**Kick-off: programmable bionic hand for the classroom**

Schools ask our dealers for a robotic hand that pupils can build, program and take apart in a lesson. We will make a five-fingered left hand on a forearm. It stands on a table, or a person wears it with their own hand inside.

We sell through educational dealers and expect 5,000 a year. It is a middle-priced product: cost matters, but it must survive pupils. We are a plastics moulder. Our moulds cannot have slanted slides. Pupils have screwdrivers and no soldering irons.

**What it must do**
- Move each finger and the thumb separately, and close from open to fist within 1 s.
- Carry 50 g at each fingertip.
- Keep opened fingers open when the palm faces down.
- Pinch a light object between thumb and index finger, and hold a bottle.
- Let pupils see the electronics without opening their case.

**The wearer**
- Hand up to 80 mm wide, four fingers 58 mm across, thumb 20 mm.
- The handle inside takes a 150 N squeeze.
- The wearer's fingers stay off moving drive parts.

**Knocks**
- 50 N on the back of the knuckles.
- 50 N on the controller, when bricks are pressed on.
- 25 N on anything that is set by hand.

**Size and power**
- Put away with fingers straight, it fits a box 460 x 160 x 140 mm.
- 500 g with its battery.
- Charged and programmed from 5 V USB type C. Allow 10 W in ordinary use, for half an hour away from a socket.

**What it must fit**
- Toy bricks: studs 4.8 mm across at 8 mm pitch.
- Our sensor modules: five 2 x 4 sockets and one 2 x 5, at 2.54 mm.
- Our motor modules: two 1 x 4 sockets at 2.5 mm (XH).

It is used indoors and dry.

**Design reasoning**

**What a lesson asks of the hand**

Five digits move separately, so there are five drives. A fingertip load of 50 g is only 0.5 N, but on the middle finger, which reaches 96 mm, it puts 47 N mm on the knuckle. The harder loads come from people: a stalled grip on something hard, a 150 N squeeze on the handle and a 50 N knock.

**Where the motors can live**

A metal-geared micro servo measures 22.8 x 12.2 x 28.5 mm. A middle finger segment is 15.3 mm wide inside its walls, and its two joints leave 13.5 mm of its length free, so no servo fits. The palm is about 26 mm thick at the knuckles, less than a servo's depth. Lying flat, each servo with its ears and spool covers 33 x 34 mm. Only two fit side by side in a palm 86 mm wide, so five need three rows, at least 98 mm long; the palm has 106 mm, with the thumb's mount in it. The five servos therefore go into the upper forearm, and each pulls one 0.6 mm braided line through the wrist.

**Fourteen joints without pins**

Pinned joints would need 14 pins and 14 return springs. A second line to open each digit would double the threading and need balancing. I use 14 moulded silicone links of 80 Shore A, each both hinge and spring, at about 30 to 40 N mm a radian. Most of their heads slide into keyholes from the side, so pupils can change them; the knuckles' lower heads are shut in between the hand's two shells, and the thumb's by its bush.

The knuckle link is moulded 13° further back than it sits. That gives 35 x 0.227 = 8 N mm against a heel, where a level finger's weight asks an estimated 6.5 N mm. The outer finger joints have no preload and will sag a little.

**Line, spool and servo**

Closing a finger takes 37 to 38 mm of line. The knuckle's spring at 80° gives up to 40 x 1.62 = 65 N mm. Bent that far, the line has a lever of about 13 mm, so the spring asks 5 N of line; with load and friction at every bend I estimate 14 N.

The servo stalls at 0.30 N m, and I count half as rated. The spool's radius must then stay under 150 / 14 = 10.7 mm. It must exceed 38 / 4.71 = 8.1 mm, or 270° of travel would not close the finger. I take 9.5 mm: 0.13 N m, 230° of turn, and 40° left for slack and stretch. At 460° a second, closing takes 0.5 s unloaded.

The thumb needs an estimated 21 N but only 11.4 mm of line. Its spool is 5.5 mm in radius and asks 0.12 N m. On a finger's spool it would ask 0.20 N m, over the rating.

**A thumb turned by hand**

Pinching and holding a bottle need different thumb directions. A sixth servo would add about 14 g and another line, so a lever turns the thumb through 50° about its own length and a greased O-ring holds it.

With 25 N at the lever's tip, 9.2 mm outside the swivel, its 3.4 x 5.6 mm root sees 230 / 9.3 = 25 MPa; ABS yields at about 40 MPa. The lever also keeps the swivel in its bush. Once the hand is out of the forearm and its back is off, one screw releases both.

**181 N inside the forearm**

Stalled, four fingers pull 300 / 9.5 = 32 N each and the thumb 300 / 5.5 = 55 N, 181 N together. One ribbed frame carries all the servos with their spools in one plane. It sits on four posts with 2 mm spigots, so the screws are not the shear path. Walls tie the upper posts to the shell's screw wells. Whether posts and walls bear the 181 N has yet to be worked out.

The hand's neck is trapped in the forearm's top wall. A 50 N knock 83 mm above it bends a 26.5 x 29 mm box with 2 mm walls: 4,150 / 1,600, about 3 MPa if the two halves act together.

**Room for a second hand**

A one-piece forearm would need one core drawn from the base. The front narrows to 31 mm from the seam, then swells to 42 mm higher up, and would lock that core in. So the forearm is two shells with 2.3 mm walls.

No screw boss can cross the wearer's hand. Two liners tie the shells together at the cuff instead, 89 mm apart inside. Their six side screws have a cross recess, as a hex socket would need a driver that pupils may not have. The finger window is about 66 mm wide and the thumb hole 22 mm. The wearer's squeeze presses the handle's back piece onto its seam, not off its screws. A cover closes over the spools, and its rings keep slack lines in their grooves.

**Controller and power**

Five stalled servos take 5 x 1.1 A x 5 V = 27.5 W. A single cell would give over 8 A, too much for two 3 A contacts a pole. Two cells at 7.4 V give about 4.4 A. The 1,000 mAh pack holds 7.4 Wh; at 10 W and 85 % efficiency that is 38 minutes.

USB charges the pack and runs the processor and sensors, but never the drives. The power button cuts the drives as well.

The case is tinted polycarbonate, 102 x 58 x 28 mm, with 11 x 6 studs. Sockets face both sides. Servo leads leave the forearm's back through a 22 x 5 mm slot and plug into the case's upper end, behind keyed windows.

**Tools for 5,000 a year**

That volume pays for injection moulds. Shells, segments and frame are ABS; spools and wrist guide are acetal, for the line to slide on. The links are compression-moulded.

Index and little finger share one root segment, middle and ring another, and all four share the outer two. Each segment is a hollow pad and back, drawn straight from their moulds and welded by ultrasound. Screws would compete with the link heads and the line for the same space.

The thumb's seat lies aslant of every direction in which the palm's mould can open. Without slanted slides, it is bored after moulding.

**Building it and opening it again**

1. The factory welds the segments and the thumb's bush, and closes the controller.
2. Links and segments slide together, tip first, with the lines drawn through on a wire.
3. The thumb, wrist guide and fingers go into the palm, and the hand's back closes it.
4. Servos enter their frame from behind, so no lead has to pass it. The frame screws into the forearm's back.
5. The hand's neck is seated, each line is knotted and wound taut, and the spools go on.
6. Cover, liners, front shell and controller follow, then the servo plugs.

A spool goes on at the nearest spline tooth, 3 mm of line at most on a finger. The servo's spare travel absorbs that.

**Check against the brief**

- Separate digits: met, with five drives. Fist within 1 s: 0.5 s unloaded, but 0.5 / (1 - 0.13 / 0.30) = 0.9 s with the estimated load all the way; not shown until tested.
- 50 g at each fingertip: to be tested; I estimate 0.13 N m at most against 0.15. With the palm down, an open finger bends under that load, as a line cannot push.
- Open with palm down: to be tested. The knuckles' links give 7 to 9 N mm against an estimated 6.5, a thin margin, and the outer joints sag. Silicone also takes a set, so larger preloads must be worked out for all three joints.
- Pinch: partly missed. The thumb meets the edge of the index pad, not its face. Bottle grip: to be tested.
- Visible electronics: partly met; the battery under the lid hides the middle of the board.
- Wearer's sizes: met, 89, 66 and 22 mm. Hands wider than 89 mm will not fit.
- Fingers off the drives: covered; to be tested with a probe.
- 150 N squeeze and 50 N on the controller: to be tested.
- 50 N knock: to be tested. The neck bears 3 MPa by calculation; the forearm's top wall and the joint between the halves are not calculated, and must be before release.
- 25 N on the lever: the lever bears it by calculation, 25 MPa; the weld of the bush that stops it is to be tested, as is the power button.
- Box: met, about 410 x 138 x 116 mm.
- 500 g: missed. I estimate 570 g; the wide forearm and the battery cost most of the excess.
- Half an hour at 10 W: 38 minutes by calculation, to be tested. USB charging and programming: provided, to be tried on the first boards.
- Bricks and modules: met in size, with studs 4.8 mm across at 8 mm pitch and all eight sockets; the studs' grip is to be tried.
- Pupils' screwdrivers: partly met; all screws take a cross-head driver, but a broken welded segment is replaced whole, and a knuckle link or the thumb's lower one can be changed only with the forearm and the hand opened.
- Built in a lesson: not shown. Pupils drive 50 screws and knot five lines; the buyer must say which steps the factory should do.
- Surviving pupils: open; links, lines and screw threads need life tests, and the hand drop tests.
- Standing on a table: the base is 104 x 95 mm; the balance with a held bottle is still to be calculated.
- Cost: not costed; this is needed before moulds are ordered.

One more weak spot: the roots of the forearm's screw posts and their tie walls are sharp inside corners, where cracks would start.

**To be done next**

The model below has none of this yet. All seven points hold up its release.

1. Move or tilt the thumb's seat until the thumb meets the face of the index pad. The place has to be worked out so that the index finger still closes past the thumb.
2. Put the battery under the board, walled off from the screws below it and the soldered pins above it. The case may grow thicker and heavier.
3. Ask the buyer: may the hand weigh 570 g, and what point 2 adds? The wearer sets the forearm's width, and the half hour sets the battery.
4. Ask the buyer: must open fingers carry 50 g with the palm down too? Links that strong would ask at least (14 + 47 / 13) x 9.5 = 167 N mm of a servo, over its rated 150.
5. Round the roots of the forearm's screw posts and tie walls. The radii have to be worked out where posts, walls and wells run together on the curved shell, without thick spots that would sink.
6. Give all three joints of each finger larger preloads, and the outer two the stops that they lack. The preloads have to be worked out against the silicone's set and the servos' rated 150 N mm.
7. Calculate the forearm's top wall and the joint between the hand's halves under the 50 N knock, and the frame's posts and tie walls under 181 N.

design.py (build123d, millimetres) builds the pieces and their assembly, and ends with product, the parts list, where each made piece names the folder of its shop programs. Part 1 of 3:

FILE: design.py
"""Tendon-driven classroom hand (a left one) on a wearable forearm. +x is the palm side, the thumb is at -y."""
import math
from bisect import bisect
from collections import namedtuple
from functools import cache
from itertools import accumulate

from build123d import *


PALM, BACK = 1, -1  # the two sides of a seam
WALL, DRAFT = 2.3, 1.5  # of the hand's and the forearm's shells
CORNER_R, ROOT_R = 1.2, 0.6  # inside them: between two walls, and at the root of the hand back's cross rib

# ---- Skin. A row: z; y of the thumb side and of the other side; x of the back; x of the front toward the thumb,
# in the middle and toward the little finger; fullness of the front on those two sides (2 an ellipse, 5 nearly square).
WRIST_Z = 209
SKIN_ROWS = {
    "forearm": [
        (0, -52, 52, -49, 46, 46, 46, 2.7, 2.7),
        (10, -52, 52, -48, 45.5, 45.5, 45.5, 2.7, 2.7),
        (18, -52, 52, -46.5, 41.5, 41.5, 41.5, 2.7, 2.7),
        (30, -52, 52, -45, 35.5, 35.5, 35.5, 2.7, 2.7),
        (45, -52, 52, -42.5, 31.5, 31.5, 31.5, 2.7, 2.7),
        (58, -52, 52, -40.5, 31, 31, 31, 2.7, 2.9),
        (76, -52, 52, -38, 33.5, 35, 32.5, 2.9, 3.4),
        (97, -52, 52, -35, 30, 31, 34, 3.6, 3.5),
        (116, -52, 52, -32.5, 40, 39.5, 38, 3.1, 3.2),
        (135, -50.5, 50.5, -30, 39.5, 39.5, 40, 2.9, 2.9),
        (156, -47, 47, -27.5, 37.5, 42, 40.5, 2.8, 2.7),
        (170, -43.5, 43.5, -26, 34.5, 36, 35.5, 2.8, 2.7),
        (190, -35.8, 35.8, -23.5, 26.5, 26.5, 26.5, 2.8, 2.8),
        (WRIST_Z, -28.5, 28.5, -21, 18, 18, 18, 2.8, 2.8),
    ],
    "hand": [
        (WRIST_Z, -28.5, 28.5, -21, 18, 18, 18, 2.8, 2.8),
        (220, -35.5, 31.5, -22, 24.5, 18.5, 19, 3.2, 2.8),
        (232, -45, 35.5, -22.5, 29, 16, 19.5, 4, 2.8),
        (245, -53, 39, -23.5, 31, 11.5, 18, 4.6, 2.8),
        (254, -55.5, 40.5, -24, 29, 8, 16, 5, 2.8),
        (260, -56, 41.5, -24.5, 23, 6, 14.5, 5, 2.8),
        (266, -55.8, 42, -25, 14.5, 4.5, 13, 5, 2.8),
        (273, -53.5, 42.5, -25.5, 7.5, 2.5, 11.5, 4.6, 2.8),
        (283, -48, 42.5, -26, 2.5, 1, 9, 4, 2.9),
        (294, -43.5, 42.5, -26, 1.5, 0.5, 6, 3.6, 3.1),
        (302, -42, 42, -25, 0, 0, 2.5, 3.4, 3.4),
        (308, -40, 40.5, -21.5, -2.5, -2.5, -2, 3.4, 3.4),
        (313.5, -34, 35, -15, -6.5, -6.5, -6.5, 3.4, 3.4),
    ],
}
BACK_FULLNESS = {"forearm": 3.6, "hand": 3.3}
MOUNDS_AT = (-0.5, 0.12, 0.67)  # where the front's three heights stand, from -1 at the thumb side to 1
KNUCKLE_FALL, FALL_FROM, FALL_OVER = 0.095, 270, 35  # the hand's upper rows sink toward the little finger
HAND_SEAM_X = -10  # at the knuckles; the seam curves to x = 0 at the wrist
FOOT_R, PAST_SEAM = 1.5, 0.8
END_DRAFT = 0.6  # of the two faces at the wrist seam

# ---- Thread-forming screws and their bosses
Screw = namedtuple("Screw", "d head head_h pilot clear boss well")
LARGE = Screw(2.9, 5.5, 2.4, 2.3, 3.3, 6, 7)
SMALL = Screw(2.2, 4.2, 1.8, 1.7, 2.6, 4.6, 5.8)
PC_PILOT = 1.9  # the small screws' pilot in the controller's polycarbonate, which cracks round a tighter one
SHELL_SCREW_L, SMALL_SCREW_L, CASE_SCREW_L, LEVER_SCREW_L = 9.5, 6.5, 9.5, 8
WELL_FLOOR, WELL_WALL, SPIGOT, DEEPEST_PILOT = 2, 1.5, 1.5, 20
both_sides = lambda *spots: [(way * y, z) for y, z in spots for way in (-1, 1)]
WELLS = {  # (y, z)
    "forearm": both_sides((23.5, 201.5), (37, 169), (45.5, 128)),
    "hand": [(-23, 218.5), (22, 218.5), (-44.5, 268.5), (35.5, 268.5), (-33, 298), (33, 292)],
}

# ---- Forearm front: the wearer's fingers come out over the grip bar, the thumb through its own hole. Corners are (y, z, radius).
# The widths suit a grown hand: 66 for four fingers, 22 for the thumb, 89 through the cuff
FINGER_WINDOW = [(-21.5, 96.5, 8), (12, 80, 15), (44.5, 81, 9), (44.5, 106, 40), (27, 157, 24), (-21.5, 157, 12)]
PALM_WINDOW = [(-25.5, 16.5, 25), (25.5, 16.5, 25), (41, 39, 25), (41, 56, 3.5), (23, 45, 10), (-2.5, 45, 8), (-17.5, 69.5, 12),
               (-41, 69.5, 11), (-41, 39, 25)]
THUMB_HOLE = [(-46.2, 97, 11), (-23.8, 97, 11), (-23.8, 122, 11), (-46.2, 122, 11)]
COLLAR, WINDOW_X = 1.8, (50, 12)  # wall of the rim that turns in round each window; from where to where the windows are cut
GRIP_OUTLINE = [(-37, 70, 7), (-17, 70, 12), (-2, 45.5, 7.5), (23, 45.5, 9.5), (36.5, 54, 7), (36.5, 80, 6), (12, 79.5, 15),
                (-21, 95.5, 10), (-37, 92, 7)]
GRIP_SEAM_X, GRIP_END_X, GRIP_SEAM_Y, GRIP_END_Y = 27, 21, 20, 27  # the grip's seam steps back at both ends of the bar
GRIP_BACK_X, GRIP_R, GRIP_WALL = 11, 4.5, 2
GRIP_SCREWS, GRIP_RIBS = [(-32.5, 82.5), (31.5, 68)], (-12, 2, 16)

# ---- Cuff liners, which tie the shells together where no boss can cross the wearer's hand; but for their screws' heads
SIDE_SCREWS = [(-13, 79.5), (4.5, 45), (-18.5, 28)]  # (x, z)
SIDE_SCREW_D, SIDE_SCREW_HEAD, SIDE_SCREW_L, SIDE_PILOT, SIDE_SINK = 2.5, 5, 6, 2, 0.5
CUFF_SCREWS = {PALM: (33.5, 9.5, 33), BACK: (30, 22, -39.6)}  # (y, z, x of the liner's lug)
# z, y of the side, x of back and front, and the wall: the liner's lower edge is thin and flares to the shell, and so leads the hand in
LINER_ROWS = [(0, 49, -42.5, 38, 1), (14, 47.2, -39.6, 34, 2), (30, 46.6, -37.5, 30, 2), (60, 46.6, -35, 26, 2), (90, 46.6, -31, 26, 2)]
LINER_OUTLINE = [(-45, 3), (40, 3), (40, 14), (19, 14), (13, 30), (13, 52), (-5, 87), (-21, 87), (-27, 40), (-33, 28), (-45, 28)]
LINER_FROM_Y, LUG, LUG_H, LUG_Y = 26, 8, 7, 3

# ---- Wrist: the hand's neck and flange are trapped in the forearm's top wall
NECK_X, NECK_Y, NECK_R, NECK_WALL, FLANGE, FLANGE_H, WRIST_PLAY = (-14, 12.5), 14.5, 4, 2, 2.6, 4.2, 0.15
GUIDE_Z, GUIDE_T, GUIDE_HOLE, GUIDE_MOUTH_R = 203.6, 1.8, 1.4, 0.8
GUIDE_X, GUIDE_PITCH, THUMB_GUIDE = 9, 3.5, (7.5, -5.5)  # the thumb's hole lies so far in that its slanting tendon clears the neck
COMB_Z, COMB_X, COMB_T, COMB_NOTCH, COMB_POST = 280, -3.2, 1.4, 2, 2.8
KNUCKLE_RIBS = {PALM: (4, 15.5), BACK: (2, 13)}  # y and length
CRADLE, CRADLE_Z = 2.5, -11.5  # the palm's ribs reach past the seam, so that the links stay in it while the back goes on

# ---- Digits. A segment stands on its lower joint, along z. Pairs are (at the lower end, at the upper end); lip is the x of the tendon's lips.
LOWER, UPPER = 0, 1
Segment = namedtuple("Segment", "length width back front bevel corner lip links")
SEGMENTS = {
    "short root": Segment(29, (18.5, 18), (10, 6.5), (11.2, 10.4), (52, 47), 4, (9.6, 9), ("Knuckle link", "Finger link")),
    "long root": Segment(42, (18.5, 18), (10.5, 6.5), (11.2, 10.4), (52, 47), 4, (9.6, 9), ("Knuckle link", "Finger link")),
    "middle": Segment(30.5, (18.5, 17.5), (6, 5.2), (12.3, 8.4), (49, 36), 4, (9.2, 7), ("Finger link", "Finger link")),
    "fingertip": Segment(24.5, (18.5, 14.5), (5.4, 5.8), (8, 5.8), (51, 45), 4.4, (6,), ("Finger link",)),
    "thumb root": Segment(36.5, (24.5, 18), (7.5, 6.5), (8.6, 9.2), (57, 36), 6, (4.8, 5.1), ("Thumb base link", "Thumb link")),
    "thumb tip": Segment(29, (24, 18), (6.5, 6), (9.5, 8), (40, 42), 6.5, (5.1,), ("Thumb link",)),
}
TIPS = {"fingertip": (3.2, 19.3), "thumb tip": (4.2, 23.2)}  # x and z of the seat of the tendon's bead
PIVOT, BEVEL_X, JOINT_GAP = 0.9, 1.3, 0.5  # a link bends in a free arc about PIVOT, and the bevels keep clear of each other
BACK_END = {"finger": 5, "thumb": 14}  # slope of the segments' ends behind the seam
SEGMENT_WALL, SEGMENT_END_WALL, BACK_EDGE_R = 1.6, 2, 3.2
SEGMENT_RIB, CHANNEL, SEAT_RIB_Y, SEAT_RIB_L = 1, 2.2, 4.9, 10.2  # two long ribs make a channel for the threading wire
PEG_Y, PEG_BOSS, PEG, PEG_L = 3.2, 3.7, 1.7, 2
DIRECTOR = 0.3  # height of the 90 degree ridges that melt in the ultrasonic welds
LINE_SLOT, LIP_R, LIP_LAND = 1.6, 1.2, 0.2
PAD_RIDGES, RIDGES_FROM, RIDGE_PITCH, RIDGE_W, RIDGE_DEPTH, RIDGES_END_X = 8, 9.5, 1.3, 0.6, 0.25, 2.5
TIP_SCOOP = (2.1, 21.5, 1)  # x and z of its corner, and its radius
# Links of 80 Shore A silicone, 30 to 40 N mm a radian. Each is moulded with its joint's resting curl, less its preload:
# the knuckle's 13 degrees press the root onto its heel with 8 N mm, against the 6.5 N mm of a level finger's weight.
Link = namedtuple("Link", "width neck flare head reach rest preload barbs")
LINKS = {
    "Knuckle link": Link(14.4, 2.4, (13, 0), (7.4, 5.8), (7.1, 5.6), 5, 13, (UPPER,)),
    "Finger link": Link(14.4, 2.5, (0, 0), (5.8, 5.8), (5.6, 5.6), 9.5, 0, (LOWER, UPPER)),
    "Thumb base link": Link(12.5, 2.5, (0, 0), (5.8, 5.8), (5.6, 6.1), 0, 8, (UPPER,)),
    "Thumb link": Link(12.5, 2.8, (0, 0), (5.8, 5.8), (5.6, 5.6), 0, 0, (LOWER, UPPER)),
}
HEAD_H, HEAD_R, NECK_FILLET, LINK_CHAMFER, SQUEEZE = 5.8, 1.8, 1.2, 0.5, 0.3
BARB_R, BARB_FOOT, BARB_SHIFT = 3.25, 2.6, 0.45  # a ridge round the head, which snaps in between the channel's ribs
HEEL_X, HEEL_W, PALM_TOP, SHOULDER_X = (-5, -3.4), 6, 2, 2.4  # from a knuckle; the palm's shoulder is bevelled for the closed roots
KNUCKLE_X, KNUCKLE_Z, ARCH_Y, ARCH_R = -11, 315, -22, 240
PALM_LIP_Z, PALM_SLOT_L, LIP_PROUD = -13, 7.5, 0.3  # from a knuckle: where its tendon enters the palm
FINGERS = {"index": (-30, -2.5, 0, "short root"), "middle": (-10, 0, -1.5, "long root"),  # y, spread, lean, root segment
           "ring": (10, 3, -1.5, "long root"), "little": (30, 7, -1, "short root")}
FINGER_RANGES, THUMB_RANGES = (80, 85, 60), (70, 70)
LINE_D, BEAD_D, BEAD_L, KNOT_L = 0.6, 2.6, 1.4, 1.5

# ---- Thumb swivel, along z from the thumb's lower joint
THUMB_AT, THUMB_RAKE, THUMB_LEAN = (20.5, -42.5, 264.5), 36.5, 14  # the index finger closes past the thumb
SWIVEL_RANGE, SWIVEL_HEAD, SWIVEL_SEAT, SWIVEL_BEVEL = 50, 18.5, -2.8, 12  # the range is what the lever's window allows
SWIVEL_D, SWIVEL_END, SWIVEL_HOLLOW, HOLLOW_D, HOLLOW_X, MOUTH_R = 15.6, -17.5, -9.8, 7.8, 1, 1
SWIVEL_LIP, SWIVEL_SLOT, SWIVEL_HEEL = (7.8, -3.2), 1.2, (-4, 4, 2)  # x and z; width; the heel's x, radius and width
SWIVEL_LIP_END, SWIVEL_FLAT = 1.8, 8.1  # y where the outer lip ends, and x of the flat on the head before it
RING_Z, RING_BORE, RING_CORD, RING_GROOVE, RING_GROOVE_W = -15, 13, 1.5, 13.3, 2  # greased O-ring 13 x 1.5, squeezed by a fifth
BUSH_BORE, BUSH_SEAT, BUSH_HEAD_SEAT, BUSH_PLAY, BUSH_SHOULDER, BUSH_BOSS, BUSH_BOSS_Z = 15.7, 18.4, 20.4, 0.1, -5, 23.4, -6.3
BUSH_D, BUSH_HEAD, SEAT_END = BUSH_SEAT - BUSH_PLAY, BUSH_HEAD_SEAT - BUSH_PLAY, SWIVEL_END - 4
KEY_SLOT, KEY_AT, KEY_END = 3, 8.3, -12  # the bush's round key: its slot's diameter, and its centre's radius
BUSH_RIB, SEAT_FOOT, SEAT_STEP = (-39, -24, 253.5, 6), 18.2, -12  # y, y, z and x of the rib that bears the bush's lower end; its bore
LEVER_Y, LEVER_Z, LEVER_H, LEVER_W, LEVER_R = 2.7, -9.3, 5.6, 3.4, 18  # its tip stands 2 mm and more out of the skin
LEVER_WINDOW, LEVER_WINDOW_Y, LEVER_WINDOW_Z, WINDOW_OUT = (16, 8.4, 2), -3.2, -9.7, 11.7
LEVER_EDGE_R, TENON_END = 1.2, -4.1  # the lever goes into the swivel at its full section
TONGUE, TONGUE_X, TONGUE_WALL = (4.4, 2.6), (-7.6, 0.8), 1.1  # its lower half runs on under the link's seat, past the axis
TONGUE_AT = (LEVER_Y + (LEVER_W - TONGUE[0]) / 2, LEVER_Z - (LEVER_H - TONGUE[1]) / 2)
LEVER_SCREW = (-1.5, TONGUE_AT[0], SWIVEL_END - 0.5)  # from inside the palm, through the swivel's foot and 2 mm into the tongue
RIB_R, RIB_PLAY, RIB_CRUSH = 0.35, 0.05, 0.12  # crush ribs of the press fits, a side

# ---- Drives: five micro servos on one frame, their spools in one plane
SERVO_L, SERVO_W, SERVO_NOSE, SERVO_BELOW, SERVO_ABOVE, SERVO_DOME = 22.8, 12.2, 6.1, 18.2, 6.3, 10.3  # from the shaft and the ears' back
EAR_SPAN, EAR_T, EAR_SCREWS, LEAD_Z = 32.7, 2.4, 28, -14
SPLINE_D, SPLINE_ROOT, SPLINE_TEETH, SPLINE_TOP = 4.8, 4.3, 20, 13.7  # the micro servo's 20-tooth spline
Spool = namedtuple("Spool", "name r turns")  # radius of the line, and the dead turns that ease its knot: stalled, about 15 N are left there
FINGER_SPOOL, THUMB_SPOOL = Spool("Spool", 9.5, 1), Spool("Thumb spool", 5.5, 2)
SPOOL_RIM, SPOOL_Z, GROOVE_W, GROOVE_FLARE = 1.2, (10.7, 15.5), 2, 0.3
KNOT_HOLE, KNOT_HOLE_IN, KNOT_AT = 1, 0.2, 60  # its diameter, half the knot's; how far inside the line's radius; degrees from where the line leaves
SERVOS = {  # y and z of the shaft, and the way the case points
    "thumb": (-16.5, 172.5, (0, 0, 1)), "index": (-14.5, 148.5, (0, -1, 0)), "middle": (9.5, 124.5, (0, 1, 0)),
    "ring": (14.5, 148.5, (0, 1, 0)), "little": (19, 172.5, (0, 0, 1)),
}
SERVO_STALL, SERVO_SPEED, SERVO_AMPS = 0.3, 460, 1.1  # N m, degrees a second and A stalled, at 5 V
FRAME_T, FRAME_RIM, FRAME_RIM_T, EAR_POST, GUSSET = 2, 8.4, 1.4, 9.9, 5  # the rim and the ears' posts reach to that x
FRAME_X, FRAME_PILOT, FRAME_PAD = EAR_T + FRAME_T, (4.6, 2), (7, 5.8)  # the posts' spigots, and the pads (diameter, x) in which they take the frame's pull
FRAME_OUTLINE = [(0, 115.5, 3), (31, 115.5, 2), (31, 133, 6), (36.7, 141.5, 4), (36.7, 153, 2), (33.3, 161, 3), (33.3, 183, 3), (23, 194.7, 2),
                 (-23, 194.7, 2), (-33.3, 183, 3), (-33.3, 161, 3), (-36.7, 153, 2), (-36.7, 141.5, 4), (-31, 133, 3), (-10, 130.5, 3)]
SPINE_Y, SPINE_Z = (0, 1.4), (126, 194)  # a rib as high as the rim, from the lowest servo's ear post to the top
UPPER_POSTS, LOWER_POSTS = both_sides((28.7, 180)), both_sides((17, 136.5))
TIE_T, TIE_SEAT, TIE_X = 1.3, 5, -1.8  # walls tie each upper post to the screw wells above and below it: they bear the frame that far, then fall to that x
TIE_OUT = 1.2  # they meet the wells this far outside their middles, clear of the servos' ears
FRAME_SCREWS, COVER_SCREWS = UPPER_POSTS + LOWER_POSTS, both_sides((29.7, 136), (31, 158.5))
COVER_X, COVER_T, COVER_POST, SKIRT_X, SKIRT_TOP = 18.6, 1.8, 16.3, -22, 136
COVER_OUTLINE = [(-36, 127, 4), (-13, 127, 4), (-2, 108, 14), (36, 108, 6), (36, 163, 4), (31.8, 165, 2), (31.8, 185.3, 12), (-26.3, 185.3, 12),
                 (-26.3, 165, 2), (-36, 163, 4)]  # it clears the thumb's hole, and leaves the fingers 20 and more over the bar
KEEPER_GAP, KEEPER_T, KEEPER_X, KEEPER_SLOT = 0.3, 1.4, 10.5, (1.6, 14.2)  # the gap round a spool's rim is half the line
LEAD_SLOT, LEAD_SLOT_Z, WIRE_D = (22, 5), 161, 1.1

# ---- Controller: x along it, z out of its pad
PAD_AT, PAD_TILT = (-38.5, 0, 93), 7.6
PAD_FLARE = [(0, 0, 0), (2.5, 3, 0.7), (6, 9, 3), (13, 14, 5)]  # depth, and how much further the pad reaches at its ends and sides
PAD_SCREWS, PAD_SEAT = [(-43, 0), (12, 0)], 1.9  # a driver reaches both through the front windows
PAD_PEGS, PAD_PEG = [(0, -9), (0, 9)], 3
CASE_L, CASE_W, CASE_H, CASE_R, CASE_EDGE_R, CASE_WALL, CASE_DRAFT = 102, 58, 28, 5, 3.2, 2, 1
STUD_D, STUD_H, STUD_PITCH, STUD_ROWS, STUD_COLUMNS = 4.8, 1.8, 8, 11, 6  # toy-brick studs
STUD_HOLE = 2.6
CASE_SCREWS = [(x, y) for x in (-42.5, 42.5) for y in (-20.5, 20.5)]
BASE_T, BASE_PLAY, CASE_SCREW_Z = 1.8, 0.2, 2.6
GATE_RELIEF = (0.6, 9, 2.5)  # depth, width and height of a pocket inside the cover's lower end, for the vestige of the base's gate
BOARD_L, BOARD_W, BOARD_R, BOARD_T, BOARD_Z, BOARD_HOLE = 96, 52, 3, 1.6, 5.2, 2.7
BOARD_TOP = BOARD_Z + BOARD_T
PITCH, PIN = 2.54, 0.64  # 0.1 inch headers
PORT_Z, PORT_FACE, PORT_H, PORT_L, PORT_KEY = 10.3, 26.4, 6, 9.5, (4.4, 1.7)
Port = namedtuple("Port", "pins_along rows pitch mouth label")  # label: length, lower and upper z
PORT_KINDS = {"sensor": Port(4, 2, PITCH, 11.2, (14.2, 1.4, 23.3)), "wide": Port(5, 2, PITCH, 13.8, (16.2, 1.4, 23.3)),
              "motor": Port(4, 1, 2.5, 11.2, (13.4, 5.4, 22.5))}  # the motor socket takes a JST XH plug
PORTS = {-1: [("sensor", 23.8), ("sensor", 8), ("wide", -8.8), ("motor", -24.2)],  # D, E, F and M2 on the thumb's side
         1: [("sensor", 23.8), ("sensor", 8), ("sensor", -8), ("motor", -24.2)]}  # A, B, C and M1
LAMP_AT, LAMP_HOLE, LAMP_PANEL = (-35.5, 11.5), 3.2, (13.4, 17, 2, (-38.7, 14))
LABEL_Y, LABEL_T, LABEL_R = 28.3, 0.25, 2
HEADER_X, HEADER_PITCH = 42.4, 4 * PITCH  # three headers, each for two servo plugs face to face
PLUG_L, PLUG_W, PLUG_H, PLUG_KEY, PLUG_PLAY = 14, 7.9, 2.5, 0.9, 0.1  # the JR servo plug, keyed by two bevels
PLUGS = {"thumb": (-1, -1), "index": (-1, 1), "middle": (0, 1), "ring": (1, 1), "little": (1, -1)}  # column, row
USB_Y, USB_FACE, USB_SHELL, USB_WINDOW = 9, -48.5, (8.9, 3.2, 7.3), (12.6, 6.8)  # USB type C
SWITCH_Y, SWITCH_Z, SWITCH_X, SWITCH_BODY, SWITCH_STEM, SWITCH_TRAVEL = -9, 11.4, -41.5, (11, 8.6), 2.8, 1.8
BUTTON_D, BUTTON_X = 6.5, (-53.3, -44.5)
BATTERY, BATTERY_X, BATTERY_PLAY, LID_RIB, LID_RIB_H = (52, 34, 10.5), -2, 0.3, 1.1, 8  # two cells of size 523450, stuck under the lid
# The battery's lead is 70 mm long and more, so that its plug reaches 40 out of the cover; it is stowed as a loop
BATTERY_WIRE_D, BATTERY_LEAD_Y, LOOP_X, LOOP_END_Y, LOOP_BEND = 1.3, 9, (-34, -45), -17, 4
XH_AT, XH_PINS, XH_PITCH, XH_BODY, XH_PLUG = (-34.8, 17.5), 5, 2.5, (5.8, 14.9, 7), (4.1, 13.2, 7.8)  # the battery's JST XH connector


# ======== Tools of construction
def tan(degrees):
    return math.tan(math.radians(degrees))


def polar(r, degrees):
    return r * math.cos(math.radians(degrees)), r * math.sin(math.radians(degrees))


def spot(place, *point):
    return (place * Pos(*point)).position


def way(place, *direction):
    return spot(place, *direction) - place.position


def facing(point, way):
    return Plane(point, z_dir=way).location


def prism(outline, plane, start, end):
    """A face or a polygon in that plane, drawn out along its normal."""
    face = outline if isinstance(outline, Face) else Face(Wire.make_polygon([(*p, 0) for p in outline]))
    return Solid.extrude(plane.offset(start) * face, plane.z_dir * (end - start))


def rounded(length, width, r, at=(0, 0)):
    face = Face.make_rect(length, width)
    return Pos(*at) * face.fillet_2d(r, face.vertices())


def turned(profile):
    """A profile of (r, z) revolved about z."""
    return Solid.revolve(Face(Wire.make_polygon([(r, 0, z) for r, z in profile])), 360, Axis.Z)


def taper(free, root, d, draft=0.6):
    """A boss or a core pin, d across at its free end."""
    way = Vector(root) - Vector(free)
    return Solid.make_cone(d / 2, d / 2 + way.length * tan(draft), way.length, Plane(free, z_dir=way))


def post(y, z, x_free, x_root, d, draft=0.6):
    return taper((x_free, y, z), (x_root, y, z), d, draft)


def pilot_hole(depth, screw):
    """A cored hole along z for a thread-forming screw, with a lead-in."""
    r = screw.pilot / 2
    return turned([(0, -1), (r + 0.3, -1), (r + 0.3, 0), (r, 0.4), (r - 0.009 * depth, depth), (0, depth)])


def pilot(y, z, x_mouth, x_end, screw):
    """The same along x."""
    return facing((x_mouth, y, z), (x_end - x_mouth, 0, 0)) * pilot_hole(abs(x_end - x_mouth), screw)


def rib(y0, y1, z0, z1, x_free, x_root, draft=0.6):
    more = abs(x_root - x_free) * tan(draft)
    return Solid.make_loft([Wire.make_polygon([(x, y0 - m, z0 - m), (x, y1 + m, z0 - m), (x, y1 + m, z1 + m), (x, y0 - m, z1 + m)])
                            for x, m in ((x_free, 0), (x_root, more))], True)


def tie(a, b, *levels):
    """A drafted wall from the spot (y, z) a toward b. Each of its two levels is an x, and its length there."""
    half = lambda x: TIE_T / 2 + (EAR_T - x) * tan(0.6)
    wall = Solid.make_loft([Wire.make_polygon([(x, 0, -half(x)), (x, length, -half(x)), (x, length, half(x)), (x, 0, half(x))]) for x, length in levels], True)
    return Pos(0, *a) * Rot(math.degrees(math.atan2(b[1] - a[1], b[0] - a[0])), 0, 0) * wall


def loop(corners, x, grow=0.0):
    """An outline across x through rounded corners (y, z, radius) that run anticlockwise, grown outward."""
    spots, arcs = [Vector(x, y, z) for y, z, _ in corners], []
    for a, p, b, (*_, r) in zip(spots[-1:] + spots, spots, spots[1:] + spots, corners):
        u, v = (p - a).normalized(), (b - p).normalized()
        reach = r * tan(u.get_angle(v) / 2)
        arcs.append(Edge.make_tangent_arc(p - u * reach + Vector(0, u.Z, -u.Y) * grow, u, p + v * reach + Vector(0, v.Z, -v.Y) * grow))
    return Wire([edge for a, b in zip(arcs, arcs[1:] + arcs) for edge in (a, Edge.make_line(a @ 1, b @ 0))])


def drafted(corners, x0, x1, grow, draft):
    """That outline drawn from x0, where it is grown, to x1, narrowing by the draft."""
    return Solid.make_loft([loop(corners, x0, grow), loop(corners, x1, grow - abs(x1 - x0) * tan(draft))], True)


# ======== Skin of the forearm and the hand
def ease(t):
    t = min(max(t, 0), 1)
    return t * t * (3 - 2 * t)


def seam_x(limb, z):
    return 0 if limb == "forearm" else HAND_SEAM_X * (1 - ((KNUCKLE_Z - z) / (KNUCKLE_Z - WRIST_Z)) ** 2)


@cache
def row_curves(limb):
    rows = SKIN_ROWS[limb]
    steps = [math.hypot(b[0] - a[0], max(abs(v - u) for u, v in zip(a[1:7], b[1:7]))) for a, b in zip(rows, rows[1:])]
    rates = [[(v - u) / h for u, v in zip(a, b)] for a, b, h in zip(rows, rows[1:], steps)]
    inner = [[2 * p * q / (p + q) if p * q > 0 else 0 for p, q in zip(a, b)] for a, b in zip(rates, rates[1:])]
    return rows, [0, *accumulate(steps)], [rates[0], *inner, rates[-1]]


def row_at(limb, along):
    """A row between the given ones, on curves that never overshoot them; along runs from 0 to 1."""
    rows, run, slopes = row_curves(limb)
    k = min(max(bisect(run, along * run[-1]) - 1, 0), len(rows) - 2)
    h = run[k + 1] - run[k]
    t = (along * run[-1] - run[k]) / h
    return [(1 + 2 * t) * (1 - t) ** 2 * a + t * (1 - t) ** 2 * h * p + t * t * (3 - 2 * t) * b + t * t * (t - 1) * h * q
            for a, b, p, q in zip(rows[k], rows[k + 1], slopes[k], slopes[k + 1])]


def oval(turn, fullness):
    c, s = math.cos(turn), math.sin(turn)
    r = (abs(c) ** fullness + abs(s) ** fullness) ** (-1 / fullness)
    return r * c, r * s


def skin_point(limb, side, along, turn):
    z, y0, y1, back, thenar, hollow, heel, *fullness = row_at(limb, along)
    u, v = oval(math.pi - turn, BACK_FULLNESS[limb] if side == BACK else fullness[turn > math.pi / 2])
    a, b, c = MOUNDS_AT
    crest = back if side == BACK else thenar + (hollow - thenar) * ease((u - a) / (b - a)) + (heel - hollow) * ease((u - b) / (c - b))
    base = seam_x(limb, z) - side * PAST_SEAM
    rise = (crest - base) * v
    y = (y0 + y1) / 2 + ((y1 - y0) / 2 - side * rise * tan(DRAFT)) * u
    return Vector(base + rise, y, z - KNUCKLE_FALL * y * ease((z - FALL_FROM) / FALL_OVER))


@cache
def skin(limb, side, inset=0.0, sections=30, points=24):
    """One half of a limb, lofted that far under its surface. It reaches a little past the seam."""
    def under(along, turn, e=1e-3):
        at = lambda da, dt: skin_point(limb, side, along + da, turn + dt)
        return at(0, 0) - (at(0, e) - at(0, -e)).cross(at(e, 0) - at(-e, 0)).normalized() * side * inset

    lines = [[under(i / sections, math.pi * k / points) for k in range(points + 1)] for i in range(sections + 1)]
    for i, lift in ((0, -0.3), (-1, 0.3 if limb == "forearm" else -0.8)):  # both ends are flat
        a, b = (skin_point(limb, side, -i, turn) for turn in (0, math.pi))
        lines[i] = [Vector(p.X, p.Y, a.Z + (b.Z - a.Z) * (p.Y - a.Y) / (b.Y - a.Y) + lift * inset) for p in lines[i]]
    return Solid.make_loft([Wire([Edge.make_spline(line, parameters=list(range(points + 1))), Edge.make_line(line[-1], line[0])]) for line in lines])


def skin_along(limb, side, point, way, inset=0.0):
    """Where a line through that point leaves the limb."""
    return max((p for p, _ in skin(limb, side, inset).find_intersection_points(Axis(point, way))), key=lambda p: p.dot(Vector(way)))


def well(y, z, x_floor, side, screw, share):
    """A screw's well (share 0), or the tube round it (share 1)."""
    return post(y, z, x_floor - side * share * WELL_FLOOR, side * 55, screw.well + 2 * share * WELL_WALL)


def roots(room):
    """The closed edges along which tubes and collars stand on a room's skin."""
    return room.faces().sort_by(SortBy.AREA)[-1].inner_wires().edges()


def well_floor(limb, z):
    return seam_x(limb, z) - SPIGOT - WELL_FLOOR


def shell_bosses(limb):
    """The front shell's bosses, each tied to the side wall."""
    return [solid for y, z in WELLS[limb] for solid in (
        post(y, z, seam_x(limb, z) - 5, 50, LARGE.boss), rib(*sorted((y, y * 1.6)), z - 0.7, z + 0.7, seam_x(limb, z) - 5, 50))]


def screwed_together(limb, side, shell):
    """The front's spigots pilot in cups on the back's wells."""
    seats, r = [(seam_x(limb, z) - SPIGOT, y, z) for y, z in WELLS[limb]], LARGE.boss / 2 - 0.3
    inside = lambda y, z: skin_along(limb, side, (0, y + math.copysign(LARGE.pilot, y), z), (1, 0, 0)).X - WALL
    with BuildPart() as joined:
        add(shell)
        if side == PALM:
            add([post(y, z, x, x + SPIGOT + 1, LARGE.boss - 0.8, 8) for x, y, z in seats])
            add([pilot(y, z, x, min(inside(y, z), x + DEEPEST_PILOT), LARGE) for x, y, z in seats], mode=Mode.SUBTRACT)
        else:
            add([facing(seat, (1, 0, 0)) * turned([(r, -0.5), (r + 1.7, -0.5), (r + 1.6, 1), (r + 0.25, 1), (r, 0)]) for seat in seats])
            add([post(y, z, x + 0.5, x - WELL_FLOOR - 0.5, LARGE.clear) for x, y, z in seats], mode=Mode.SUBTRACT)
    return joined.part


# ======== Forearm
CONTROLLER = Pos(*PAD_AT) * Rot(0, PAD_TILT - 90, 0)


def neck(grow, z0, z1):
    """The wrist neck's outline, which leans in both ways from the seam."""
    (x0, x1), y = (NECK_X[0] - grow, NECK_X[1] + grow), NECK_Y + grow
    half = [(x0, y + x0 * tan(DRAFT)), (0, y), (x1, y - x1 * tan(DRAFT))]
    face = Face(Wire.make_polygon([(x, v, 0) for x, v in half + [(x, -v) for x, v in half[::-1]]]))
    return prism(face.fillet_2d(max(NECK_R + grow, 1), [v for v in face.vertices() if abs(v.X) > 1]), Plane.XY, z0, z1)


def neck_opening():
    return neck(WRIST_PLAY, WRIST_Z - WALL - 1, WRIST_Z + 1)


def window(corners, grow):
    return drafted(corners, *WINDOW_X, grow + 0.3, 1)


def joined_collars():
    """The collars of the fingers' window and the thumb's hole run into each other."""
    start, end = WINDOW_X
    a, b = (Face(loop(corners, start, COLLAR + 0.3)) for corners in (FINGER_WINDOW, THUMB_HOLE))
    both = (a + b).face()
    both = both.fillet_2d(COLLAR / 2, both.vertices().filter_by(lambda v: a.distance_to(v) + b.distance_to(v) < 0.01))
    return Solid.extrude_taper(-both if both.normal_at().X > 0 else both, (end - start, 0, 0), 1)


def behind_grip_seam():
    half = [(-10, 60), (GRIP_END_X, 60), (GRIP_END_X, GRIP_END_Y), (GRIP_SEAM_X, GRIP_SEAM_Y)]
    return prism(half + [(x, -y) for x, y in half[::-1]], Plane.XY, -10, WRIST_Z)


def front_wells():
    """(y, z, x of the floor) of the wells for the grip and the liners."""
    y, z, x = CUFF_SCREWS[PALM]
    return [(*spot, GRIP_END_X + WELL_FLOOR) for spot in GRIP_SCREWS] + [(*spot, x + WELL_FLOOR) for spot in both_sides((y, z))]


def back_wells():
    y, z, x = CUFF_SCREWS[BACK]
    return [(*spot, x - WELL_FLOOR) for spot in both_sides((y, z))]


@cache
def forearm_body(side, share):
    """A forearm shell's outside (share 0), its room (1), or the surface between them."""
    wall = share * WALL
    with BuildPart() as body:
        add(skin("forearm", side, wall))
        if not share:
            fillet(body.faces().sort_by(Axis.Z)[0].edges().sort_by(SortBy.LENGTH)[-1], FOOT_R)
        split(bisect_by=Plane((0, 0, WRIST_Z - 0.02 - wall), z_dir=(-side * tan(END_DRAFT), 0, -1)))
        if share == 1:
            fillet(body.faces().sort_by(Axis.Z)[-1].edges().sort_by(SortBy.LENGTH)[-1], CORNER_R)
        if side == BACK:
            pad = Solid.make_loft([
                (Pos(0, 0, -depth - wall) * rounded(CASE_L + 2 * ends - wall, CASE_W + 2 * sides - 1.2 * wall, CASE_R + sides - wall / 2)).outer_wire()
                for depth, ends, sides in PAD_FLARE])
            add(CONTROLLER * (pad.fillet(CORNER_R, pad.faces().sort_by(Axis.Z)[-1].edges()) if share == 1 else pad))
            if not share:
                fillet(roots(body), CORNER_R)
            add([well(y, z, well_floor("forearm", z), side, LARGE, share) for y, z in WELLS["forearm"]], mode=Mode.SUBTRACT)
        elif share == 1:
            behind = body.part & behind_grip_seam()  # the collars end at the grip's seam
            add([joined_collars(), window(PALM_WINDOW, COLLAR)], mode=Mode.SUBTRACT)
            fillet(roots(body), COLLAR / 2)
            add(behind_grip_seam(), mode=Mode.SUBTRACT)
            add(behind)
        else:
            for corners in (FINGER_WINDOW, PALM_WINDOW, THUMB_HOLE):
                add(window(corners, share * COLLAR) - behind_grip_seam() if share else window(corners, 0), mode=Mode.SUBTRACT)
        add([well(*spot, side, SMALL, share) for spot in (front_wells() if side == PALM else back_wells())], mode=Mode.SUBTRACT)
    return body.part


@cache
def side_screw_places():
    """Thumb side first; each head lies just under the skin."""
    return [facing(skin_along("forearm", PALM if x > 0 else BACK, (x, 0, z), (0, way, 0)) - Vector(0, way * SIDE_SINK, 0), (0, way, 0))
            for way in (-1, 1) for x, z in SIDE_SCREWS]


def side_screw_holes(side, way):
    r, shank = SIDE_SCREW_HEAD / 2 + 0.35, SIDE_SCREW_D / 2 + 0.15
    hole = turned([(0, 20), (r, 20), (r, 0.35), (shank, SIDE_SCREW_HEAD / -2 + shank), (shank, -WALL - 0.3), (0, -WALL - 0.3)])
    return [place * hole for place in side_screw_places() if place.position.X * side > 0 and place.position.Y * way > 0]


def forearm_shell(side, bosses):
    with BuildPart() as room:
        add(forearm_body(side, 1))
        add(bosses, mode=Mode.SUBTRACT)
    with BuildPart() as shell:
        add(forearm_body(side, 0))
        split(bisect_by=Plane.YZ, keep=Keep.TOP if side == PALM else Keep.BOTTOM)
        add(room.part, mode=Mode.SUBTRACT)
        add(neck_opening(), mode=Mode.SUBTRACT)
        add(side_screw_holes(side, -1) + side_screw_holes(side, 1), mode=Mode.SUBTRACT)
        add([post(y, z, x - side * (WELL_FLOOR + 0.5), x + side * 0.5, SMALL.clear)
             for y, z, x in (front_wells() if side == PALM else back_wells())], mode=Mode.SUBTRACT)
    return screwed_together("forearm", side, shell.part)


def make_forearm_front():
    webs = [rib(y - 0.7, y + 0.7, z, WRIST_Z, -5, 30) for y, z in WELLS["forearm"][:2]]  # from the top bosses to the top wall
    return forearm_shell(PALM, [*shell_bosses("forearm"), *webs])


def make_forearm_back():
    webs = [rib(y - 3.6, y + 3.6, z + 2, WRIST_Z, -SPIGOT - 0.3, -30) for y, z in WELLS["forearm"][:2]]  # from the top wells to the top wall
    posts = [post(y, z, EAR_T, -45, LARGE.boss) for y, z in FRAME_SCREWS]
    gussets = [rib(y - 0.6, y + 0.6, z - GUSSET, z + GUSSET, -0.5, -45) for y, z in LOWER_POSTS]
    # The five tendons' pull goes from the upper posts through these walls into the side walls and the wrist; the lower posts only hold the frame down.
    ends = [(y + math.copysign(TIE_OUT, y), z) for y, z in WELLS["forearm"][:4]]
    ties = [(a, b, math.dist(a, b)) for a, b in zip(2 * UPPER_POSTS, ends)]
    floor = lambda y, z: skin_along("forearm", BACK, (0, y + math.copysign(LARGE.pilot, y), z), (-1, 0, 0)).X + WALL
    with BuildPart() as shell:
        add(forearm_shell(BACK, [*webs, *posts, *gussets, *(tie(a, b, (TIE_X, span), (-30, span)) for a, b, span in ties)]))
        add([post(y, z, EAR_T, -1, LARGE.boss) for y, z in FRAME_SCREWS])
        add([tie(a, b, (EAR_T, TIE_SEAT), (TIE_X, span - LARGE.well / 2 - WELL_WALL)) for a, b, span in ties])
        add([post(y, z, EAR_T + FRAME_PILOT[1], EAR_T, FRAME_PILOT[0] - 0.5, 5) for y, z in FRAME_SCREWS])
        add([pilot(y, z, EAR_T + FRAME_PILOT[1], max(floor(y, z), EAR_T - DEEPEST_PILOT), LARGE) for y, z in FRAME_SCREWS], mode=Mode.SUBTRACT)
        with BuildSketch(Plane.YZ.offset(-22)):
            with Locations((0, LEAD_SLOT_Z)):
                SlotOverall(*LEAD_SLOT)
        extrude(amount=-10, mode=Mode.SUBTRACT)
        for x, y in PAD_SCREWS:
            at = (CONTROLLER * Pos(x, y, -WALL / 2)).position
            add([post(at.Y, at.Z, at.X + 3, at.X - 3, LARGE.d), CONTROLLER * taper((x, y, -PAD_SEAT), (x, y, -WALL - 0.3), SMALL.well - 0.8, 20)],
                mode=Mode.SUBTRACT)
        add([CONTROLLER * taper((x, y, 1.4), (x, y, -0.5), PAD_PEG - 0.7, 12) for x, y in PAD_PEGS])
    return shell.part


@cache
def grip_body(share):
    wall = share * GRIP_WALL
    with BuildPart() as body:
        add(drafted(GRIP_OUTLINE, GRIP_SEAM_X + 1 + wall, GRIP_BACK_X + wall, -wall, 2))
        fillet(body.faces().sort_by(Axis.X)[0].edges(), GRIP_R - wall)
    return body.part


def make_grip():
    """Closes the back of the bar that the wearer holds."""
    with BuildPart() as room:
        add(grip_body(1))
        add([post(y, z, GRIP_SEAM_X, 0, SMALL.boss + 0.6) for y, z in GRIP_SCREWS], mode=Mode.SUBTRACT)
        add([rib(y - 0.6, y + 0.6, 40, 100, GRIP_SEAM_X - 1, 0) for y in GRIP_RIBS], mode=Mode.SUBTRACT)
    with BuildPart() as grip:
        add(grip_body(0))
        add(room.part, mode=Mode.SUBTRACT)
        add(behind_grip_seam(), mode=Mode.INTERSECT)
        add([pilot(y, z, GRIP_END_X, GRIP_END_X - 6, SMALL) for y, z in GRIP_SCREWS], mode=Mode.SUBTRACT)
    return grip.part


@cache
def liner_body(share):
    """The room that the liner on the +y side bounds, by its outer face (share 0) or its inner one (1)."""
    wires = []
    for z, y, back, front, thickness in LINER_ROWS:
        line, wall = [], share * thickness
        for k in range(17):
            u, v = oval(math.radians(20 + k * 140 / 16), 2.6 if k < 8 else 3.4)
            line.append(Vector(u * (front - wall if u > 0 else -back - wall), v * (y - wall), z + (z - 45) * share / 50))
        corners = [line[-1], Vector(line[-1].X, -share, line[0].Z), Vector(line[0].X, -share, line[0].Z), line[0]]
        wires.append(Wire([Edge.make_spline(line, parameters=list(range(17))), *Wire.make_polygon(corners, close=False).edges()]))
    return Solid.make_loft(wires)


def lug_pilots():
    return {side: post(y, z, x - side * 5, x + side * 25, SMALL.pilot - 0.05, 0.5) for side, (y, z, x) in CUFF_SCREWS.items()}


def side_pilots():
    return [taper(place.position - Vector(0, SIDE_SCREW_L + 3, 0), place.position, SIDE_PILOT - 0.15) for place in side_screw_places()[3:]]


@cache
def make_outer_liner():
    """On the little finger's side."""
    with BuildPart() as blank:
        add(liner_body(0))
        for side, (y, z, x) in CUFF_SCREWS.items():
            with BuildSketch(Plane.XZ.offset(-y - LUG_Y)):
                with Locations((x, z)):
                    Rectangle(2 * LUG, LUG_H)
            extrude(amount=y + LUG_Y - LINER_FROM_Y + 1, taper=-1)
            split(bisect_by=Plane((x, LINER_FROM_Y, 0), z_dir=(-side, -tan(0.6), 0)))
        add(liner_body(1), mode=Mode.SUBTRACT)
        with BuildSketch(Plane.XZ.offset(-LINER_FROM_Y)):
            outline = Polygon(*LINER_OUTLINE, align=None)
            fillet(outline.vertices(), 4)
        extrude(amount=-26, taper=1, mode=Mode.INTERSECT)
    with BuildPart() as liner:
        add(blank.part)
        for x, y, z in (place.position for place in side_screw_places()[3:]):
            add((taper((x, y, z), (x, y - 8, z), SMALL.boss + 1, 2) & skin("forearm", PALM if x > 0 else BACK, WALL + 0.05)) - liner_body(0.5))
        add([*lug_pilots().values(), *side_pilots()], mode=Mode.SUBTRACT)
    return liner.part


def make_inner_liner():
    """On the thumb's side."""
    with BuildPart() as liner:
        add(make_outer_liner())
        mirror(about=Plane.XZ, mode=Mode.REPLACE)
    return liner.part


# ======== Digits
@cache
def link_outline(name, seat=False):
    """Two heads on a neck, as moulded. Their seats are straight, and squeeze them by twice the moulds' scatter."""
    link, squeeze = LINKS[name], SQUEEZE * seat
    ends = (Rot(0, 0, 180), Rot(0, 0, 0)) if seat else (Rot(0, 0, 180 - link.preload), Rot(0, 0, -link.rest))
    roots = [[tuple(spot(end, side * (link.neck / 2 + reach * tan(flare)), reach))[:2] for side in (1, -1)] for end, reach, flare in zip(ends, link.reach, link.flare)]
    with BuildSketch() as outline:
        Polygon((link.neck / 2, 0), *roots[UPPER], (-link.neck / 2, 0), *roots[LOWER], align=None)
        for end, head, reach in zip(ends, link.head, link.reach):
            with Locations(end * Pos(0, reach)):
                RectangleRounded(head - squeeze, HEAD_H - squeeze, HEAD_R)
        fillet(outline.vertices().filter_by(lambda v: Vector(v).length < HEAD_H - 0.8), NECK_FILLET - squeeze / 2)
    return outline.face()


def keyhole(name, end):
    """The seat of that link's lower or upper head."""
    with BuildSketch() as outline:
        add(link_outline(name, True))
        with Locations((0, 11 if end == UPPER else -11)):
            Rectangle(20, 24, mode=Mode.INTERSECT)
    return outline.face()


def keyholes(kind):
    """The lower one opens to -y, the upper one to +y."""
    s = SEGMENTS[kind]
    half = LINKS[s.links[LOWER]].width / 2
    return [prism(keyhole(s.links[LOWER], UPPER), Plane.XZ, -half, 14),
            *(Pos(0, 0, s.length) * prism(keyhole(name, LOWER), Plane.XZ, -14, half) for name in s.links[UPPER:])]


def lead_ins(kind):
    """Toward its open side, a keyhole's front lip is cut back on a slant."""
    s = SEGMENTS[kind]
    ends = (Location(), Pos(0, 0, s.length) * Rot(180, 0, 0))
    tools = []
    for end, name, width, head in zip(ends, s.links, s.width, (UPPER, LOWER)):
        link, y = LINKS[name], s.corner + 0.5 - width / 2
        x0, x1 = link.neck / 2 - SQUEEZE, (link.head[head] - SQUEEZE) / 2 - 0.05
        tools.append(end * prism([(-1, y), (x0, y), (x1, y + x0 - x1), (x1, -14), (-1, -14)], Plane.XY, -1, link.reach[head]))
    return tools


def lip_places(kind):
    """The centres of the lips at a segment's bevels; each has its joint toward -z."""
    s = SEGMENTS[kind]
    return [end * Pos(x, 0, JOINT_GAP + (x - BEVEL_X) * tan(angle) + LIP_LAND + LIP_R)
            for end, x, angle in zip((Location(), Pos(0, 0, s.length) * Rot(180, 0, 0)), s.lip, s.bevel)]


@cache
def lip(width):
    """The tendon runs behind its round nose; a ramp leads the threading wire there."""
    with BuildPart() as bar:
        with BuildSketch(Plane.XZ):
            profile = Polygon((-LIP_R, -LIP_R), (8, -LIP_R), (8, 8 + 2 * LIP_R), (-LIP_R, LIP_R), align=None)
            fillet(profile.vertices().group_by(Axis.X)[0], LIP_R)
        extrude(amount=width / 2, both=True)
    return bar.part


def line_slot(length, depth, out):
    """The opening before a lip, in the lip's frame."""
    return Solid.extrude_taper(Plane.YZ.offset(-depth) * rounded(LINE_SLOT, length + LIP_R, 0.6, (0, (LIP_R - length) / 2)), (depth + out, 0, 0), 0.6)


def line_slots(kind):
    return [place * line_slot(LIP_R + LIP_LAND + (LIP_R + 2 * LINE_D) * tan(angle), place.position.X, LIP_LAND)
            for place, angle in zip(lip_places(kind), SEGMENTS[kind].bevel)]

@cache
def segment_body(kind, side, share):
    """Half a segment's outside (share 0), its room (1), or the surface between them."""
    s = SEGMENTS[kind]
    wall, past = share * SEGMENT_WALL, -side * (3 + share)
    low, high = JOINT_GAP + share * SEGMENT_END_WALL, s.length - JOINT_GAP - share * SEGMENT_END_WALL
    depth, flank, ends = (s.front, 5, 1) if side == PALM else (s.back, 3, BACK_END["thumb" if kind.startswith("thumb") else "finger"])
    with BuildPart() as body:
        with BuildSketch(Plane.XZ):
            make_face(Wire.make_polygon([(x, z + way * side * x * tan(ends), 0) for x, z, way in
                                         ((past, low, 1), (side * 20, low, 1), (side * 20, high, -1), (past, high, -1))]).edges())
        extrude(amount=20, both=True)
        split(bisect_by=Plane((side * (depth[0] - wall), 0, 0), z_dir=(-side, 0, (depth[1] - depth[0]) / s.length)))
        if side == PALM:
            for z, way, angle in ((0, 1, s.bevel[0]), (s.length, -1, s.bevel[1])):
                split(bisect_by=Plane((BEVEL_X, 0, z + way * JOINT_GAP), z_dir=(-tan(angle), 0, way)).offset(wall))
            fillet(body.edges().filter_by(Axis.Y).filter_by(lambda e: e.center().X > past + 1), s.corner - wall + 0.2)
        for way in (1, -1):
            split(bisect_by=Plane((0, way * (s.width[0] / 2 - wall), 0), z_dir=(-side * tan(flank), -way, (s.width[1] - s.width[0]) / 2 / s.length)))
        if side == PALM:
            flanks = body.faces().sort_by(Axis.Y)
            fillet([e for f in (flanks[0], flanks[-1]) for e in f.edges() if e.center().X > past + 0.1], s.corner - wall)
        else:
            fillet(body.edges().filter_by(lambda e: abs((e % 0.5).X) > 0.9), s.corner - wall)
            fillet(body.faces().sort_by(Axis.X)[0].edges(), BACK_EDGE_R - wall)
    return body.part


def bead_place(kind):
    """The bead that bears a tendon's stopper knot lies sunk in a notch of the tip."""
    x, z = TIPS[kind]
    return Pos(x, 0, z)


def directors(kind):
    """Along the middle of both flanks, but for where a keyhole opens."""
    s = SEGMENTS[kind]
    flank = lambda side, z: Vector(0, side * (s.width[0] + (s.width[1] - s.width[0]) * z / s.length - SEGMENT_WALL) / 2, z)
    ridges = [(flank(1, s.corner + 1), flank(1, s.length - (s.corner + 1 if kind in TIPS else SEAT_RIB_L))),
              (flank(-1, SEAT_RIB_L), flank(-1, s.length - s.corner - 1))]
    return [prism([(0, -DIRECTOR), (DIRECTOR, 0), (0, DIRECTOR)], Plane(a, (1, 0, 0), b - a), 0, (b - a).length) for a, b in ridges]


def segment_half(kind, side):
    """A segment is a hollow pad and back, welded together; their ribs hold the links' heads."""
    s = SEGMENTS[kind]
    pegs = [(way * PEG_Y, s.length / 2) for way in (-1, 1)]
    ribs = [((CHANNEL + SEGMENT_RIB) / 2, -1, s.length + 1), (SEAT_RIB_Y, -1, SEAT_RIB_L), (SEAT_RIB_Y, s.length - SEAT_RIB_L, s.length + 1)]
    with BuildPart() as room:
        add(segment_body(kind, side, 1))
        add([rib(way * y - SEGMENT_RIB / 2, way * y + SEGMENT_RIB / 2, z0, z1, -side * 1, side * 14)
             for y, z0, z1 in ribs[:1 + len(s.links)] for way in (-1, 1)], mode=Mode.SUBTRACT)
        add([post(y, z, -side * 1, side * 14, PEG_BOSS) for y, z in pegs], mode=Mode.SUBTRACT)
        if side == PALM:
            add(line_slots(kind))
            add([place * lip(CHANNEL + SEGMENT_RIB) for place in lip_places(kind)], mode=Mode.SUBTRACT)
            if kind in TIPS:
                add(rib(-BEAD_D, BEAD_D, TIPS[kind][1] - 1.3, s.length, -1, 14), mode=Mode.SUBTRACT)
    with BuildPart() as half:
        add(segment_body(kind, side, 0))
        add(room.part, mode=Mode.SUBTRACT)
        split(bisect_by=Plane.YZ, keep=Keep.TOP if side == PALM else Keep.BOTTOM)
        add(keyholes(kind), mode=Mode.SUBTRACT)
        with BuildSketch(Plane.YZ):
            with Locations(*pegs):
                Circle(PEG / 2 + (0.05 if side == PALM else 0))
        if side == BACK:
            extrude(amount=PEG_L)
            chamfer(half.faces().group_by(Axis.X)[-1].edges(), 0.3)
            add(directors(kind))
        else:
            extrude(amount=PEG_L + 0.5, mode=Mode.SUBTRACT)
            add(lead_ins(kind), mode=Mode.SUBTRACT)
            if kind in TIPS:
                add(tip_notch(kind), mode=Mode.SUBTRACT)
            if kind == "fingertip":
                add([*pad_grooves(), tip_scoop()], mode=Mode.SUBTRACT)
    return half.part


def pad_grooves():
    """They cross the fingertip's pad and run round its flanks, where they thin out toward the seam."""
    s = SEGMENTS["fingertip"]
    wedge = prism([(RIDGES_END_X, -RIDGE_W / 4), (s.front[0], -RIDGE_W / 2), (s.front[0], RIDGE_W / 2), (RIDGES_END_X, RIDGE_W / 4)], Plane.XZ, -12, 12)
    return [Pos(0, 0, RIDGES_FROM + k * RIDGE_PITCH) * wedge - segment_body("fingertip", PALM, RIDGE_DEPTH / SEGMENT_WALL) for k in range(PAD_RIDGES)]


def tip_scoop():
    """A step across the fingertip, round the pocket of its knot."""
    x, z, r = TIP_SCOOP
    return prism(rounded(10, 10, r, (x + 5, z + 5)), Plane.XZ, -12, 12)


def tip_notch(kind):
    """A pocket for the bead and its knot, and a slit through its floor for the tendon."""
    x, z = TIPS[kind]
    r = BEAD_D / 2 + 0.15
    return [Solid.make_box(12, 2 * r, 8, Plane((x - r, -r, z))), Solid.make_box(12, 1, 3, Plane((x - 0.5, -0.5, z - 2.2)))]


def make_short_root_pad():
    return segment_half("short root", PALM)


def make_short_root_back():
    return segment_half("short root", BACK)


def make_long_root_pad():
    return segment_half("long root", PALM)


def make_long_root_back():
    return segment_half("long root", BACK)


def make_middle_pad():
    return segment_half("middle", PALM)


def make_middle_back():
    return segment_half("middle", BACK)


def make_fingertip_pad():
    return segment_half("fingertip", PALM)


def make_fingertip_back():
    return segment_half("fingertip", BACK)


def make_thumb_root_pad():
    return segment_half("thumb root", PALM)


def make_thumb_root_back():
    return segment_half("thumb root", BACK)


def make_thumb_tip_pad():
    return segment_half("thumb tip", PALM)


def make_thumb_tip_back():
    return segment_half("thumb tip", BACK)


def link(name):
    """Hinge and return spring in one."""
    sizes = LINKS[name]
    barb = Rot(90, 0, 0) * turned([(0, -CHANNEL / 2), (BARB_FOOT, -CHANNEL / 2), (BARB_R, -0.2), (BARB_R, 0.2), (BARB_FOOT, CHANNEL / 2), (0, CHANNEL / 2)])
    ends = (Rot(0, sizes.preload, 0) * Rot(180, 0, 0), Rot(0, sizes.rest, 0))
    with BuildPart() as part:
        with BuildSketch(Plane.XZ):
            add(link_outline(name))
        extrude(amount=sizes.width / 2, both=True)
        chamfer(part.faces().filter_by(Axis.Y).edges(), LINK_CHAMFER)
        add([ends[end] * Pos(-BARB_SHIFT, 0, sizes.reach[end] + BARB_SHIFT) * barb for end in sizes.barbs])
    return part.part


def make_knuckle_link():
    return link("Knuckle link")


def make_finger_link():
    return link("Finger link")


def make_thumb_base_link():
    return link("Thumb base link")


def make_thumb_link():
    return link("Thumb link")


def make_bead():
    with BuildPart() as bead:
        Cylinder(BEAD_D / 2, BEAD_L, align=(Align.CENTER, Align.CENTER, Align.MIN))
        Hole(LINE_D / 2 + 0.05)
    return bead.part


THUMB = Pos(*THUMB_AT) * Rot(0, THUMB_RAKE, 0) * Rot(THUMB_LEAN, 0, 0) * Rot(0, 0, 90)
Joint = namedtuple("Joint", "name link place segment kind range")  # the place of its link, and that of the segment above it


def knuckle(finger):
    y, spread, lean, _ = FINGERS[finger]
    return Pos(KNUCKLE_X, y, KNUCKLE_Z - ARCH_R + math.sqrt(ARCH_R ** 2 - (y - ARCH_Y) ** 2)) * Rot(-spread, lean, 0)


def digit_joints(digit):
    if digit == "thumb":
        place, rows = THUMB, zip(("base", "end"), ("thumb root", "thumb tip"), THUMB_RANGES)
    else:
        place, rows = knuckle(digit), zip(("knuckle", "mid joint", "end joint"), (FINGERS[digit][-1], "middle", "fingertip"), FINGER_RANGES)
    joints = []
    for name, kind, reach in rows:
        below = SEGMENTS[kind].links[LOWER]
        joints.append(Joint(f"{digit} {name}", below, place, place * Rot(0, LINKS[below].rest, 0), kind, reach))
        place = joints[-1].segment * Pos(0, 0, SEGMENTS[kind].length)
    return joints


# ======== Thumb swivel
BUSH = Rot(0, 0, SWIVEL_RANGE / 2)


def lever_socket():
    """For the lever's full section and its tongue. Crush ribs on all four walls take up the play."""
    (y, z), (width, height), off = TONGUE_AT, TONGUE, RIB_R - RIB_CRUSH
    ribs = [Solid.make_cylinder(RIB_R, 40, Plane.YZ.shift_origin((0, *at)).offset(-35)) for at in (
        (y - width / 2 - off, z), (y + width / 2 + off, z), (y + width / 2 + off, LEVER_Z + 1), (LEVER_Y - LEVER_W / 2 - off, LEVER_Z + 1),
        (LEVER_Y, z - height / 2 - off), (LEVER_Y, LEVER_Z + LEVER_H / 2 + off))]
    return [prism(rounded(width + 2 * RIB_PLAY, height + 2 * RIB_PLAY, r, at), Plane.YZ, -30, end + 0.2) - ribs
            for width, height, r, at, end in ((LEVER_W, LEVER_H, LEVER_EDGE_R, (LEVER_Y, LEVER_Z), TENON_END), (*TONGUE, 0.5, TONGUE_AT, TONGUE_X[1]))]


def tongue_housing():
    """Walls round the tongue where it crosses the swivel's hollow, and the boss of its screw. The tendon passes on the other side."""
    (y, z), (width, height), length = TONGUE_AT, (size + 2 * TONGUE_WALL for size in TONGUE), TONGUE_X[1] + 0.2 + TONGUE_WALL - TENON_END
    floor = rounded(length, width - 0.2, 1.2, (TENON_END + length / 2, y, z - height / 2))
    return [Solid.extrude_taper(floor, (0, 0, SWIVEL_HOLLOW - z + height / 2), -0.6), taper(LEVER_SCREW, (*LEVER_SCREW[:2], z), SMALL.boss)]


def swivel_slots():
    """The link's seat and the tendon's way between two round lips. Both lie open to +y, where the bush closes them."""
    (x, z), low = SWIVEL_LIP, SWIVEL_HOLLOW - 2.7
    outer, inner, hollow = x - LIP_R, x - LIP_R - SWIVEL_SLOT, HOLLOW_X + HOLLOW_D / 2 - 0.3
    with BuildSketch() as slot:
        Polygon((hollow - SWIVEL_SLOT, low), (hollow, low), (outer, z - 2), (outer, z + LIP_R), (12, z + LIP_R), (12, 1), (inner - 1.5, 1), (inner, z), align=None)
        fillet(slot.vertices().filter_by_position(Axis.Y, z - 2.1, z + LIP_R + 0.1).filter_by_position(Axis.X, 0, x), LIP_R)
    mouth = Face(Wire.make_polygon([(u, v, 0) for u, v in ((hollow - 0.5, low + 0.2), (12, low + 0.2), (12, 1), (outer - 0.5, 1), (outer - 0.5, z - 2))]))
    return [Solid.extrude_taper(Plane.XZ.offset(start) * face, (0, 30, 0), -0.55) for face, start in (
        (keyhole("Thumb base link", LOWER), LINKS["Thumb base link"].width / 2), (slot.face(), LINE_SLOT / 2), (mouth, -SWIVEL_LIP_END))]


def swivel_heel():
    """A narrow, round ridge that the link presses the thumb's root back onto."""
    (x, r, width), slope = SWIVEL_HEEL, BACK_END["thumb"]
    centre = Vector(x, 0, JOINT_GAP - x * tan(slope)) - way(Rot(0, slope, 0), 0, 0, r)
    return Solid.make_sphere(r, Plane(centre), 20, 90) & Solid.make_box(20, width, 20, Plane((-15, -width / 2, -10)))
